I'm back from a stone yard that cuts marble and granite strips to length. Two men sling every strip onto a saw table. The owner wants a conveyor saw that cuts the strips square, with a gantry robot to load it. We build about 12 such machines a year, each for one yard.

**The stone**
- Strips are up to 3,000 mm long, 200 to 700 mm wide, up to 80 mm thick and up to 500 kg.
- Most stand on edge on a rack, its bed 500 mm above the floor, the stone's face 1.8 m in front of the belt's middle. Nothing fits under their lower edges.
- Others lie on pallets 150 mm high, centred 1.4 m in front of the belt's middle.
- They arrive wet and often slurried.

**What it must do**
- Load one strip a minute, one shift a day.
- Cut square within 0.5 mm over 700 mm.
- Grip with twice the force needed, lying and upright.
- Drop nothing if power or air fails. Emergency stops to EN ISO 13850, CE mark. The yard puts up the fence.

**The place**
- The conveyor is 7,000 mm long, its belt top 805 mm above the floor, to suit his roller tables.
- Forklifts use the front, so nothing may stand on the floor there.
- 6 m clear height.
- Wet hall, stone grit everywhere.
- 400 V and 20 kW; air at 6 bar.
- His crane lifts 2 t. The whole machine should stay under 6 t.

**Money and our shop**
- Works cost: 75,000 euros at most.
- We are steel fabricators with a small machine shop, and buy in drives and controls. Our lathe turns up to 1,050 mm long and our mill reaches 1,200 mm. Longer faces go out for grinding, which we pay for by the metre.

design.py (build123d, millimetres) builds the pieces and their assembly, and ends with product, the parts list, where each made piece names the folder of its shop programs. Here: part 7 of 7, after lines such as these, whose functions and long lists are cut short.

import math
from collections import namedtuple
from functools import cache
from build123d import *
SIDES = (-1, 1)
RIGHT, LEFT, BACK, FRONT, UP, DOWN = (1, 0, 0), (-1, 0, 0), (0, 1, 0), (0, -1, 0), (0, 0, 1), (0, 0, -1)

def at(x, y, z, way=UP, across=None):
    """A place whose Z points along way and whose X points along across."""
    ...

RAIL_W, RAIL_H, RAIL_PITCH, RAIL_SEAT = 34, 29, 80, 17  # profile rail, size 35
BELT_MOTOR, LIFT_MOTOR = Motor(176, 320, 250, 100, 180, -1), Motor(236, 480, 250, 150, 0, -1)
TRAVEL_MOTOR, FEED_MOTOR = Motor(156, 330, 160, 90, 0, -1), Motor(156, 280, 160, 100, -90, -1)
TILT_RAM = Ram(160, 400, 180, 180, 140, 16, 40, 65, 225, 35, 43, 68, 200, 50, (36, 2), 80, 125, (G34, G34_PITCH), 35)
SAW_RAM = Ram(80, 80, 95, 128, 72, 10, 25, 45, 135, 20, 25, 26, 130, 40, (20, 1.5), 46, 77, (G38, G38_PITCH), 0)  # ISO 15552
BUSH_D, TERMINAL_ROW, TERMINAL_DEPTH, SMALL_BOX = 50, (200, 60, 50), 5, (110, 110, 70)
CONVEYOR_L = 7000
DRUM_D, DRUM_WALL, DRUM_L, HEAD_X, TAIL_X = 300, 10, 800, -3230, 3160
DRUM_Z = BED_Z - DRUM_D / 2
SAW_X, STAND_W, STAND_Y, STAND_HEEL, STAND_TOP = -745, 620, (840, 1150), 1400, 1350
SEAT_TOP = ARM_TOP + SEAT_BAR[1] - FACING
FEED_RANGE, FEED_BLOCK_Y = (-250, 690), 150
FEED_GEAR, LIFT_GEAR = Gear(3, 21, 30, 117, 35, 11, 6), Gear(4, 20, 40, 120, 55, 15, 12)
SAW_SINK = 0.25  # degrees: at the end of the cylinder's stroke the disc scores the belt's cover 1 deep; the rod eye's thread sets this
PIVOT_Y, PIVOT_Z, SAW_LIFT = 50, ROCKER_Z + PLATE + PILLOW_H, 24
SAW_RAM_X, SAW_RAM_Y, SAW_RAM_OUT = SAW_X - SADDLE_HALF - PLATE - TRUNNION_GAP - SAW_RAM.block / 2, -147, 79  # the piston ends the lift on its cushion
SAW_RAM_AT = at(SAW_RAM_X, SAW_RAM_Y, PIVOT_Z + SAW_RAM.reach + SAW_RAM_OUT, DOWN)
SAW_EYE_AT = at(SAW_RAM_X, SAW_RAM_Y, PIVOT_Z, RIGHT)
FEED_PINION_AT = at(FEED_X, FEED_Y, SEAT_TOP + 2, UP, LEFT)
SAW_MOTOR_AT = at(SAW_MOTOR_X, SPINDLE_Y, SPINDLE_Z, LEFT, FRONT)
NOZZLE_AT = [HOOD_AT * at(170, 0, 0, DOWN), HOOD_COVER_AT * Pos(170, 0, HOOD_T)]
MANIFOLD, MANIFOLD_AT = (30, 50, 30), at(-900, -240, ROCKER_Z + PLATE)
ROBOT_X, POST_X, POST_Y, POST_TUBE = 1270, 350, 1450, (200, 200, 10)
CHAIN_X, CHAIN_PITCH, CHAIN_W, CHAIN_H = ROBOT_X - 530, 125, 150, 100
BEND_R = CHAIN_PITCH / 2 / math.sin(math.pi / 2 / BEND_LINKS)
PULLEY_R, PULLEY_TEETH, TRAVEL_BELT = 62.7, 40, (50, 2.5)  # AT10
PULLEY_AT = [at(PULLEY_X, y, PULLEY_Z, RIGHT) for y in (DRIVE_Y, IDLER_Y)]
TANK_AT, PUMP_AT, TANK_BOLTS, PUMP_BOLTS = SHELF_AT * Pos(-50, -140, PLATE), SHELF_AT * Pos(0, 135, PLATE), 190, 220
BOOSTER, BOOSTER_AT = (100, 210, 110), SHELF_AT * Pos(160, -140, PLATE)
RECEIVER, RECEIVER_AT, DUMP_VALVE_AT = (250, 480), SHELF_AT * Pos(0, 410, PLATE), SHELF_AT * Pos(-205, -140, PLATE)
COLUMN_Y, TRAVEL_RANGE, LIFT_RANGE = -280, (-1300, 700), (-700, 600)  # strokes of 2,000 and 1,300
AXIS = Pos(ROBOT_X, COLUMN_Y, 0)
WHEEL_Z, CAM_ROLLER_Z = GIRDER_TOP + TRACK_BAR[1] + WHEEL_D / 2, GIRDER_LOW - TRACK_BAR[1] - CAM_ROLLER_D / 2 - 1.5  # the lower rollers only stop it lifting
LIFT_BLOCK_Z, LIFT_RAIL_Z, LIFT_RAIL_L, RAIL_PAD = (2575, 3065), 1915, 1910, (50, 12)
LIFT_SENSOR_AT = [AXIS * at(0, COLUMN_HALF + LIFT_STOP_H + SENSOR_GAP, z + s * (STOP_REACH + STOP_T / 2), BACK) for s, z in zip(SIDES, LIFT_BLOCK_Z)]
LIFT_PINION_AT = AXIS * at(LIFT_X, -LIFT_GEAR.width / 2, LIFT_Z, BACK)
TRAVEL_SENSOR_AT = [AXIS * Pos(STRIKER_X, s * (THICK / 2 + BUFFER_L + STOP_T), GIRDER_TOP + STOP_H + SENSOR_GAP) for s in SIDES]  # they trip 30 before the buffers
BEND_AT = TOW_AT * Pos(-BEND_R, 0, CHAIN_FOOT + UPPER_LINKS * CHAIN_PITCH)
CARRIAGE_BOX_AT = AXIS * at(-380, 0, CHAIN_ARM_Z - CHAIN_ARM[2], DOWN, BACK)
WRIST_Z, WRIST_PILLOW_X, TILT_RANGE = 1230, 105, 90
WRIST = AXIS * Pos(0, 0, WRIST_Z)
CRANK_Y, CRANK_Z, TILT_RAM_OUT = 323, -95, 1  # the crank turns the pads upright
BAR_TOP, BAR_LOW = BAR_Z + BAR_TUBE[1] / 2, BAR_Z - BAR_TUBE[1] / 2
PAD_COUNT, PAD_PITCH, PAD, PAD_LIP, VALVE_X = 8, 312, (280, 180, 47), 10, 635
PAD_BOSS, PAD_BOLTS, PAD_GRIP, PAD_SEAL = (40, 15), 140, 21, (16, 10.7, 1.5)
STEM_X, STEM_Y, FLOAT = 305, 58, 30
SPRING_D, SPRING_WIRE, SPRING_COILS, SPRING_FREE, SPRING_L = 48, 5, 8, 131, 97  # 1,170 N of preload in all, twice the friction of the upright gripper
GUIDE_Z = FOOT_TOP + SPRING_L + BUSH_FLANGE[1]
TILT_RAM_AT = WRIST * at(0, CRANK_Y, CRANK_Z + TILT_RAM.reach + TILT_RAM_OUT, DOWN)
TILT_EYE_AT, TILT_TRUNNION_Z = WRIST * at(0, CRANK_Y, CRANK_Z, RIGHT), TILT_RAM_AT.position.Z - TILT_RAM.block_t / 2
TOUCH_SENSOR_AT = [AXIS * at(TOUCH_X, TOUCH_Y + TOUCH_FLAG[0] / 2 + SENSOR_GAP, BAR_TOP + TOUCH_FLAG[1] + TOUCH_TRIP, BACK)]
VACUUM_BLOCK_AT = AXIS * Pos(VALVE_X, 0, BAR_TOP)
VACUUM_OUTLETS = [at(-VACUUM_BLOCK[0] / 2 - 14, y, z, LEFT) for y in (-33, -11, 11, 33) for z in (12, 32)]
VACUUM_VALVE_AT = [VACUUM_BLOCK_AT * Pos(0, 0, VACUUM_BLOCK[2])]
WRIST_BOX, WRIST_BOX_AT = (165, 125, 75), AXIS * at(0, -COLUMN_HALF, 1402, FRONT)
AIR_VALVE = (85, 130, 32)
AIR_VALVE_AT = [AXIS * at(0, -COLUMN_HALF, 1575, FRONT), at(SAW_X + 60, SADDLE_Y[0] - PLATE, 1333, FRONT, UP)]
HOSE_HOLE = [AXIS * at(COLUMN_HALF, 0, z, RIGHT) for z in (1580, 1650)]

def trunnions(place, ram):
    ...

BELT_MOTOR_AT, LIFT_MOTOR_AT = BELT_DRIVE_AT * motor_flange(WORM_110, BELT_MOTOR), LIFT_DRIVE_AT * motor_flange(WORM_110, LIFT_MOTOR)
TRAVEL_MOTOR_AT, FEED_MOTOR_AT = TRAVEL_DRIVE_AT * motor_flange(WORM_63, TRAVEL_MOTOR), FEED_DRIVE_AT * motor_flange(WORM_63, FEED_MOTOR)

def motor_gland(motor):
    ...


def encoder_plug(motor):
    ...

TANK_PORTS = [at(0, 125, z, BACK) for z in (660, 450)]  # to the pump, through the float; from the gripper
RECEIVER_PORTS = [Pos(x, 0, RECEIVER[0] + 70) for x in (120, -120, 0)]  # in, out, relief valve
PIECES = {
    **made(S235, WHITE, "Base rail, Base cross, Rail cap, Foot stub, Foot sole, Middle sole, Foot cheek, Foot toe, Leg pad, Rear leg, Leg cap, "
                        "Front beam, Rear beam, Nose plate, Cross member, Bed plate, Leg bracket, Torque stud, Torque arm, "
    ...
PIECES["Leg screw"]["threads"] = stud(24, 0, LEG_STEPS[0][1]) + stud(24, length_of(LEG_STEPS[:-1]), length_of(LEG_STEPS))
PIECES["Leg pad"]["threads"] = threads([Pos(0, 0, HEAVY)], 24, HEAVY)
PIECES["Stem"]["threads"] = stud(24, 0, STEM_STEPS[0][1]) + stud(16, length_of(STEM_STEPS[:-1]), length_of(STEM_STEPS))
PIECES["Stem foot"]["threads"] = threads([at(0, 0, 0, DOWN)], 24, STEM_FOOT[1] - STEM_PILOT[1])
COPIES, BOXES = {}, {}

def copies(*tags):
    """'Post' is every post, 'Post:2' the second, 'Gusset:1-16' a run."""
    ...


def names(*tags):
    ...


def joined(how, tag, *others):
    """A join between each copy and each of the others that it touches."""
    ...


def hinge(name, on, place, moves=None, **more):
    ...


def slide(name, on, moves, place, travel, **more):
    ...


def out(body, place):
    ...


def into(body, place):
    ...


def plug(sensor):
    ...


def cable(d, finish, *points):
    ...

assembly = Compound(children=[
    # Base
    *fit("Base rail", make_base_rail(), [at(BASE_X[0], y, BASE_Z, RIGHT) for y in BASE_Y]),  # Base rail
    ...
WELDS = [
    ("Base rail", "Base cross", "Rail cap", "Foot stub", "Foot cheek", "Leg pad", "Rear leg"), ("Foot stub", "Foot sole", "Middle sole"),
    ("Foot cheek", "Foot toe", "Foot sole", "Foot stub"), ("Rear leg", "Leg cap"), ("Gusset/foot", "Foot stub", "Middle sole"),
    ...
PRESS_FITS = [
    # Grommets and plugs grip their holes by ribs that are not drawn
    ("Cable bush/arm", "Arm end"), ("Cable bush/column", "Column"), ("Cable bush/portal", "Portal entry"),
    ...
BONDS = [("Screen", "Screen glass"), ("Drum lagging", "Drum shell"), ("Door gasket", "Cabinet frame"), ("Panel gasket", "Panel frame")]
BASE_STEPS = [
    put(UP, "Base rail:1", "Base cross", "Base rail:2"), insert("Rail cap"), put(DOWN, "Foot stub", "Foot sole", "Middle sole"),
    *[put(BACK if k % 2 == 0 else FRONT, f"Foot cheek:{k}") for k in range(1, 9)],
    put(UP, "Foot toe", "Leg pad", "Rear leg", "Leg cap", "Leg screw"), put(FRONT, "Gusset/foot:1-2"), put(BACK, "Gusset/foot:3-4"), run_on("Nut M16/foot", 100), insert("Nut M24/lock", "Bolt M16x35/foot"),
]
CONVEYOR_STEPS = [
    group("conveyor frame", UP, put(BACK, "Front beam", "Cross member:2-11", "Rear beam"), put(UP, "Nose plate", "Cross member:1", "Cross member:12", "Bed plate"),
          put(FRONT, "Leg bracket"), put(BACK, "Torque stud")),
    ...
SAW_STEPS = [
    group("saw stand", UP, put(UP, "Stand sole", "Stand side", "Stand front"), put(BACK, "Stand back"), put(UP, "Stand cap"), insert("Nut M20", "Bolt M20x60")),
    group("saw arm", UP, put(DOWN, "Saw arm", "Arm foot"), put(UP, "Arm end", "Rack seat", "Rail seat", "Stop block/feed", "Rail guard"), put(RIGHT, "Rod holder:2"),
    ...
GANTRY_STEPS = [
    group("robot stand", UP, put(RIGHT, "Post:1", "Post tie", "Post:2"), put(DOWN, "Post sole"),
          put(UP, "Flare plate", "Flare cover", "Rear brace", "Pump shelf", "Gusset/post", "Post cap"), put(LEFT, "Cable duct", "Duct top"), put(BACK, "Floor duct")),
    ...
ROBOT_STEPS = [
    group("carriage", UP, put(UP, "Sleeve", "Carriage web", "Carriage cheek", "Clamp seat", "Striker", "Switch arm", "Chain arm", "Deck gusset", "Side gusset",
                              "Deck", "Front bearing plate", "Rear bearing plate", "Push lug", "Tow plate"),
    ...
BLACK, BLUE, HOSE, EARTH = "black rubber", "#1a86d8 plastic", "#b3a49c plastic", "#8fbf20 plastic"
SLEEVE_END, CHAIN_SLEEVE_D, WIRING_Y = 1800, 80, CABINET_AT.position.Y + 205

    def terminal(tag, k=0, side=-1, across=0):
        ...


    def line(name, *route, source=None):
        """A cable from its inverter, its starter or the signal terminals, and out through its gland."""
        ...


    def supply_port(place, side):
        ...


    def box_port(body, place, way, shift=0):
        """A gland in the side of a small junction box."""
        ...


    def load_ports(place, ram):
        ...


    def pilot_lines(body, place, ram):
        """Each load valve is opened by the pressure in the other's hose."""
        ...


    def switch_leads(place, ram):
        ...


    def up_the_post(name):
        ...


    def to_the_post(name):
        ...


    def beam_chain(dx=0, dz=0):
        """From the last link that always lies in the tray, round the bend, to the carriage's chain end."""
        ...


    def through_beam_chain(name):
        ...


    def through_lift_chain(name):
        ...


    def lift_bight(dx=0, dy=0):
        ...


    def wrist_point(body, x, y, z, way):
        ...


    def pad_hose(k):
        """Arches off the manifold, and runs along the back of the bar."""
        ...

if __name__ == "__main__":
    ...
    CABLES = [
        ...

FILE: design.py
        *pilot_lines("saw barrel", SAW_RAM_AT, SAW_RAM),
        cable(12, HOSE, out("rocker", MANIFOLD_AT * at(-MANIFOLD[0], -12, 16, LEFT)), ("rocker", (-1080, -305, 1165), (-0.7, -0.7, 0)), ("rocker", (-1150, -360, 1070), DOWN),
              into("rocker", NOZZLE_AT[0] * Pos(0, 0, 26))),
        cable(12, HOSE, out("rocker", MANIFOLD_AT * at(-MANIFOLD[0], 12, 16, LEFT)), ("rocker", (-1050, -238, 1113), (-0.95, -0.3, 0)), ("rocker", (-1140, -305, 1162), (-0.7, -0.6, 0.35)), ("rocker", (-1230, -366, 1181), LEFT),
              ("rocker", (-1335, -366, 1181), LEFT), ("rocker", (-1398, -360, 1050), DOWN), into("rocker", NOZZLE_AT[1] * Pos(0, 0, 26))),
        # Robot: post duct, beam chain, lift chain, and down the column
        cable(CHAIN_SLEEVE_D, BLACK, *beam_chain()[:2]),
        cable(CHAIN_SLEEVE_D, BLACK, *beam_chain()[-2:]),
        cable(CHAIN_SLEEVE_D, BLACK, *lift_bight()),
        line("travel", *to_the_post("travel"), ("frame", (CHAIN_X - 70, 1150, 2900), (0, -0.4, 0.9)), into("frame", TRAVEL_MOTOR_AT * motor_gland(TRAVEL_MOTOR)), source=terminal("Axis inverter", 2)),
        line("travel encoder", *to_the_post("travel encoder"), ("frame", (CHAIN_X - 70, 1050, 2830), (0, -0.5, 0.85)), into("frame", TRAVEL_MOTOR_AT * encoder_plug(TRAVEL_MOTOR))),
        *[line(name, *to_the_post(name), *through_beam_chain(name), wrist_point("carriage", x, 120, 3180, UP), wrist_point("carriage", x + 20, 0, end.position.Z, FRONT), into("carriage", end), source=source)
          for name, x, end, source in (("lift", -380, LIFT_MOTOR_AT * motor_gland(LIFT_MOTOR), terminal("Lift inverter")), ("lift encoder", -455, LIFT_MOTOR_AT * encoder_plug(LIFT_MOTOR), None))],
        line("robot control", *to_the_post("robot control"), *through_beam_chain("robot control"), wrist_point("carriage", -450, -10, 3035, RIGHT), into("carriage", CARRIAGE_BOX_AT * Pos(0, 0, SMALL_BOX[2]))),
        *[cable(5, BLACK, out("carriage", CARRIAGE_BOX_AT * Pos(25 * s, 32, SMALL_BOX[2])), into("carriage", plug(p))) for s, p in zip(SIDES, TRAVEL_SENSOR_AT)],
        *[cable(5, BLACK, out("carriage", CARRIAGE_BOX_AT * Pos(35, 12 * s, SMALL_BOX[2])), wrist_point("carriage", -250, 150, 3070, (0.7, 0.7, 0)), wrist_point("carriage", -120, 190, z, (0, 0, s)),
                into("carriage", plug(p) * at(-7, 0, -4, LEFT))) for s, z, p in zip(SIDES, (2980, 3130), LIFT_SENSOR_AT)],
        cable(30, HOSE, out("frame", PUMP_AT * Pos(-50, 0, 250)), out("frame", PUMP_AT * Pos(-50, 0, 520)), into("frame", TANK_AT * TANK_PORTS[0])),
        cable(30, HOSE, out("frame", TANK_AT * TANK_PORTS[1]), ("frame", (1110, 1945, 560), (-0.8, 0, 0.6)), ("frame", (830, 1850, 780), (-0.6, -0.6, 0.4)), *up_the_post("vacuum"),
              *through_beam_chain("vacuum"), *through_lift_chain("vacuum"), wrist_point("column", -25, 0, 1680, DOWN), out("column", HOSE_HOLE[0] * Pos(-4, 0, 0)),
              wrist_point("column", 280, 0, 1480, (0.83, 0, -0.55)), wrist_point("gripper", 560, 0, 1290, (0.7, 0, -0.7)), into("gripper", VACUUM_VALVE_AT[0] * Pos(0, 0, 130))),
        cable(14, BLUE, ("frame", (1640, 2500, 7), FRONT), ("frame", (1535, 2150, 280), FRONT), ("frame", (1500, 1850, 300), FRONT), into("frame", BOOSTER_AT * Pos(28, 0, BOOSTER[2] + 20))),
        cable(12, BLUE, out("frame", BOOSTER_AT * Pos(-28, 0, BOOSTER[2] + 20)), ("frame", (1420, 2050, 450), BACK), into("frame", RECEIVER_AT * RECEIVER_PORTS[0])),
        cable(12, BLUE, out("frame", RECEIVER_AT * RECEIVER_PORTS[1]), ("frame", (1100, 2050, 430), FRONT), ("frame", (1065, 1840, 150), DOWN), into("frame", supply_port(DUMP_VALVE_AT, 1))),
        cable(12, BLUE, out("frame", supply_port(DUMP_VALVE_AT, -1)), ("frame", (950, 1590, 150), (-0.8, 0, 0.6)), ("frame", (760, 1680, 720), UP), *up_the_post("air"),
              *through_beam_chain("air"), *through_lift_chain("air"), wrist_point("column", 0, 10, 1660, DOWN), out("column", AIR_VALVE_AT[0] * Pos(0, 12, 0))),
        # Wrist
        cable(10, BLACK, box_port("carriage", CARRIAGE_BOX_AT, FRONT), ("carriage", (CHAIN_X + 55, COLUMN_Y, 3125), LEFT), *through_lift_chain("robot control"), wrist_point("column", -25, 10, 1480, DOWN),
              out("column", WRIST_BOX_AT), ("column", (WRIST_BOX_AT * Pos(0, -20, 35)).position, (0, -0.5, -0.85))),
        cable(7, BLACK, out("column", WRIST_BOX_AT * at(-32, 61, 42, BACK)), into("column", AIR_VALVE_AT[0] * Pos(0, 20, AIR_VALVE[2]))),
        cable(4, BLACK, out("column", WRIST_BOX_AT * at(81, -40, 20, RIGHT)), wrist_point("column", 190, 0, 1320, BACK), wrist_point("wrist", 210, 170, 1170, DOWN), into("wrist", plug(TOUCH_SENSOR_AT[0]))),
        *[cable(4, BLACK, out("column", WRIST_BOX_AT * at(-81, 20 + 15 * s, 20, LEFT)), wrist_point("column", -150, 100, 1450 + 5 * s, BACK), wrist_point("tilt barrel", -135, CRANK_Y - 40, 1440 + 5 * s, (0, 0.8, 0.6)),
                into("tilt barrel", p)) for s, p in zip(SIDES, switch_leads(TILT_RAM_AT, TILT_RAM))],
        *[cable(12, BLUE, into("column", AIR_VALVE_AT[0] * Pos(-10 * s, -8, 0)), out("column", HOSE_HOLE[1] * Pos(8 * s, 0, -5)), wrist_point("column", 165, 130, 1590 + 8 * s, (0, 0.8, -0.6)),
                wrist_point("tilt barrel", 140, CRANK_Y + 60, 1430 + 8 * s, BACK), *rise, into("tilt barrel", p)) for s, p, rise in zip(SIDES, load_ports(TILT_RAM_AT, TILT_RAM), (
                    [wrist_point("tilt barrel", 50, CRANK_Y + 180 + TILT_RAM.throttle, 1390, LEFT)], [wrist_point("tilt barrel", 0, CRANK_Y + 175, z, UP) for z in (1600, 1860)]))],
        *pilot_lines("tilt barrel", TILT_RAM_AT, TILT_RAM),
        *[pad_hose(k) for k in range(PAD_COUNT)],
        cable(5, BLACK, ("column", (WRIST_BOX_AT * Pos(12, -20, 30)).position, (0, 0.5, 0.85)), into("column", WRIST_BOX_AT * Pos(8, 0, -10)), out("column", HOSE_HOLE[0] * Pos(17, 0, -10)),
              wrist_point("column", 272, 19, 1485, (0.83, 0, -0.55)), wrist_point("gripper", 552, 19, 1295, (0.7, 0, -0.7)), into("gripper", VACUUM_VALVE_AT[0] * Pos(0, 50, 74))),
    ]

    BODIES = {}
    for copy in copies(*COPIES):
        BODIES.setdefault(copy.body, []).append(copy.name)

    product = {
        "name": "Belt cross-cut saw for stone strips with loading robot",
        "yearly": 12,
        "pieces": PIECES,
        "bodies": BODIES,
        "joins": [join for how, sets in (("weld", WELDS), ("press", PRESS_FITS), ("glue", BONDS))
                  for tags in sets for join in joined(how, *tags)],
        "joints": [
            slide("travel", "frame", "carriage", AXIS * at(0, 0, WHEEL_Z, BACK), TRAVEL_RANGE),
            slide("chain bend", "frame", "chain bend", BEND_AT * at(-BEND_R, 0, 0, DOWN), [end / 2 for end in TRAVEL_RANGE], lifts_off=True),
            slide("lift", "carriage", "column", AXIS * Pos(0, 0, sum(LIFT_BLOCK_Z) / 2), LIFT_RANGE, after={"travel": TRAVEL_RANGE[0]}),
            hinge("tilt", "column", WRIST * at(0, 0, 0, LEFT), "wrist", range=[0, TILT_RANGE], after={"lift": 300}),
            hinge("tilt barrel", "column", trunnions(TILT_RAM_AT, TILT_RAM)[0], range=[-2, 48]),
            slide("tilt rod", "tilt barrel", "tilt rod", TILT_RAM_AT, [-TILT_RAM_OUT, TILT_RAM.stroke - TILT_RAM_OUT]),
            slide("float", "wrist", "gripper", AXIS * Pos(0, 0, GUIDE_Z), [0, FLOAT]),
            slide("saw feed", "frame", "saddle", at(SAW_X, 0, SEAT_TOP + RAIL_H, BACK), FEED_RANGE),
            hinge("saw lift", "saddle", at(SAW_X, PIVOT_Y, PIVOT_Z, LEFT), "rocker", range=[-SAW_SINK, SAW_LIFT]),
            hinge("saw barrel", "saddle", trunnions(SAW_RAM_AT, SAW_RAM)[0], range=[-9, 2]),
            slide("saw rod", "saw barrel", "saw rod", SAW_RAM_AT, [-SAW_RAM_OUT, SAW_RAM.stroke - SAW_RAM_OUT]),
            hinge("spindle", "rocker", SAW_MOTOR_AT),
            hinge("belt", "frame", at(HEAD_X, 0, DRUM_Z, FRONT), "drum 1"),
            hinge("drum 2", "frame", at(TAIL_X, 0, DRUM_Z, FRONT)),
            hinge("belt rotor", "frame", BELT_MOTOR_AT),
            hinge("pulley 1", "frame", PULLEY_AT[0]),
            hinge("pulley 2", "frame", PULLEY_AT[1]),
            hinge("travel rotor", "frame", TRAVEL_MOTOR_AT),
            hinge("lift pinion", "carriage", LIFT_PINION_AT),
            hinge("lift rotor", "carriage", LIFT_MOTOR_AT),
            hinge("feed pinion", "saddle", FEED_PINION_AT),
            hinge("feed rotor", "saddle", FEED_MOTOR_AT),
            *[hinge(copy.body, "carriage", copy.place) for copy in copies("Wheel", "Cam roller")],
            *[hinge(copy.body, "frame", copy.place) for copy in copies("End roller shell", "Return roller shell")],
        ],
        "stops": [
            {"joint": "travel", "at": TRAVEL_RANGE[0], "between": names("Striker", "Buffer/travel:1")},
            {"joint": "travel", "at": TRAVEL_RANGE[1], "between": names("Striker", "Buffer/travel:2")},
            {"joint": "lift", "at": LIFT_RANGE[0], "between": names("Buffer plate/lift:2", "Buffer/lift:2")},
            {"joint": "lift", "at": LIFT_RANGE[1], "between": names("Buffer plate/lift:1", "Buffer/lift:1")},
            {"joint": "saw feed", "at": FEED_RANGE[0], "between": names("Buffer plate/feed:1", "Buffer/feed:1")},
            {"joint": "saw feed", "at": FEED_RANGE[1], "between": names("Buffer plate/feed:2", "Buffer/feed:2")},
            {"joint": "float", "at": 0, "between": names("Stop washer:1", "Stem bush:1")},
            {"joint": "float", "at": FLOAT, "between": names("Stem:1", "Stem bush:5")},
        ],
        "loops": [
            {"between": ["tilt rod", "wrist"], "at": TILT_EYE_AT.position, "axis": RIGHT},
            {"between": ["saw rod", "rocker"], "at": SAW_EYE_AT.position, "axis": RIGHT},
        ],
        "couples": [
            {"follows": "drum 2", "drive": "belt", "between": names("Drum lagging:2", "Drum lagging:1"), "belt": "Conveyor belt-1"},
            {"follows": "belt rotor", "drive": "belt", "ratio": 100, "between": names("Belt rotor", "Belt worm wheel"), "unit": True},
            {"follows": "pulley 1", "drive": "travel", "ratio": -math.degrees(1 / PULLEY_R), "between": names("Pulley:1", "Belt clamp"), "belt": "Travel belt-1"},
            {"follows": "pulley 2", "drive": "pulley 1", "between": names("Pulley:2", "Pulley:1"), "belt": "Travel belt-1"},
            {"follows": "travel rotor", "drive": "pulley 1", "ratio": 30, "between": names("Travel rotor", "Travel worm wheel"), "unit": True},
            {"follows": "chain bend", "drive": "travel", "ratio": 0.5, "cable": True},  # towed by the upper run
            {"follows": "lift pinion", "drive": "lift", "ratio": math.degrees(2 / (LIFT_GEAR.module * LIFT_GEAR.teeth)), "between": names("Lift pinion", "Lift rack")},
            {"follows": "lift rotor", "drive": "lift pinion", "ratio": 40, "between": names("Lift rotor", "Lift worm wheel"), "unit": True},
            {"follows": "feed pinion", "drive": "saw feed", "ratio": math.degrees(2 / (FEED_GEAR.module * FEED_GEAR.teeth)), "between": names("Feed pinion", "Feed rack")},
            {"follows": "feed rotor", "drive": "feed pinion", "ratio": 40, "between": names("Feed rotor", "Feed worm wheel"), "unit": True},
            *[{"follows": f"wheel {k}", "drive": "travel", "between": names(f"Wheel:{k}", f"Track:{3 + (k > 2)}"), "friction": True} for k in range(1, 5)],
        ],
        "springs": [{"copy": copy.name, "from": ["gripper", copy.place.position], "to": ["wrist", (copy.place * Pos(0, 0, SPRING_L)).position]} for copy in copies("Stem spring")],
        "cables": CABLES,
        # Motors: torque x ratio x worm efficiency (0.72 at 30:1, 0.7 at 40:1, 0.6 at 100:1).
        # Cylinders: force less 5% for the seals, on the shortest lever; tilt 19.1 kN on 157, saw lift 2.6 kN on 166.
        # The upright payload asks 2,550 N m, so the tilt cylinder is fed its rated 10 bar from a booster and receiver
        "drives": [
            {"joint": "travel", "by": names("Travel motor", "Travel rotor"), "rated": 1700, "peak": 2600, "speed": 280, "brake": True},
            {"joint": "lift", "by": names("Lift motor", "Lift rotor"), "rated": 14000, "peak": 19000, "speed": 150, "brake": True},
            {"joint": "tilt", "by": names("Tilt barrel", "Tilt rod"), "rated": 3000, "peak": 3000, "speed": 20},
            {"joint": "belt", "by": names("Belt motor", "Belt rotor"), "rated": 600, "peak": 900, "speed": 68},
            {"joint": "saw feed", "by": names("Feed motor", "Feed rotor"), "rated": 3200, "peak": 4600, "speed": 115},
            {"joint": "saw lift", "by": names("Saw barrel", "Saw rod"), "rated": 430, "peak": 430, "speed": 20},
            {"joint": "spindle", "by": names("Saw motor", "Spindle"), "rated": 50, "peak": 75, "speed": 12600},
        ],
        # Eight pads hold 23.1 kN: 4.7 times the payload flat. Upright they hold it twice only at a friction of 0.43, which their treads must give on rinsed, wet stone.
        # A 3,000 strip is taken 130 off its middle, to clear the portal; one wrist bearing then carries 13 kN.
        # The payload bends posts and beam by 2 over the belt and by 6 at full reach, which the float takes up.
        "tools": [{"on": "Gripper bar-1", "at": [ROBOT_X, COLUMN_Y, BAR_LOW - PAD_BOSS[1] - PAD[2]], "payload_kg": 500}],
        "order": sum(BASE_STEPS + CONVEYOR_STEPS + SAW_STEPS + GANTRY_STEPS + ROBOT_STEPS, []),
        "show": [
            {"move": {"lift": 450, "saw lift": SAW_LIFT}, "seconds": 0.8},
            {"move": {"travel": -1200, "tilt": 80, "saw feed": 660}, "seconds": 1.2},
            {"move": {"lift": -500}, "seconds": 0.9},
            {"move": {"lift": 450, "tilt": 0}, "seconds": 1.0},
            {"move": {"travel": 0}, "seconds": 1.0},
            {"move": {"lift": 0}, "seconds": 0.6},
            {"move": {"lift": 250, "belt": 360, "saw lift": 0, "spindle": 720}, "seconds": 1.0},
            {"move": {"saw feed": -240, "spindle": 2880}, "seconds": 1.5, "steady": True},
        ],
        # It is anchored to the floor, and runs inside the site's fence, whose gate lock and stop button go to the safety relay
        "stands": False,
        "mounted": names("Foot sole", "Middle sole", "Stand sole", "Post sole"),
        "spec": {
            "grams": 4_700_000,
            "size": [CONVEYOR_L, None, None],
            "volts": 400, "watts": 20000,
            # Vacuum through the manifold and its valve; water and compressed air run in bought hoses and valves only
            "flows": [{"of": "air", "bar": 0.8, "in": (VACUUM_BLOCK_AT * VACUUM_OUTLETS[0] * Pos(0, 0, -5)).position, "out": (VACUUM_VALVE_AT[0] * Pos(0, 0, 120)).position, "bore": 8}],
        },
    }
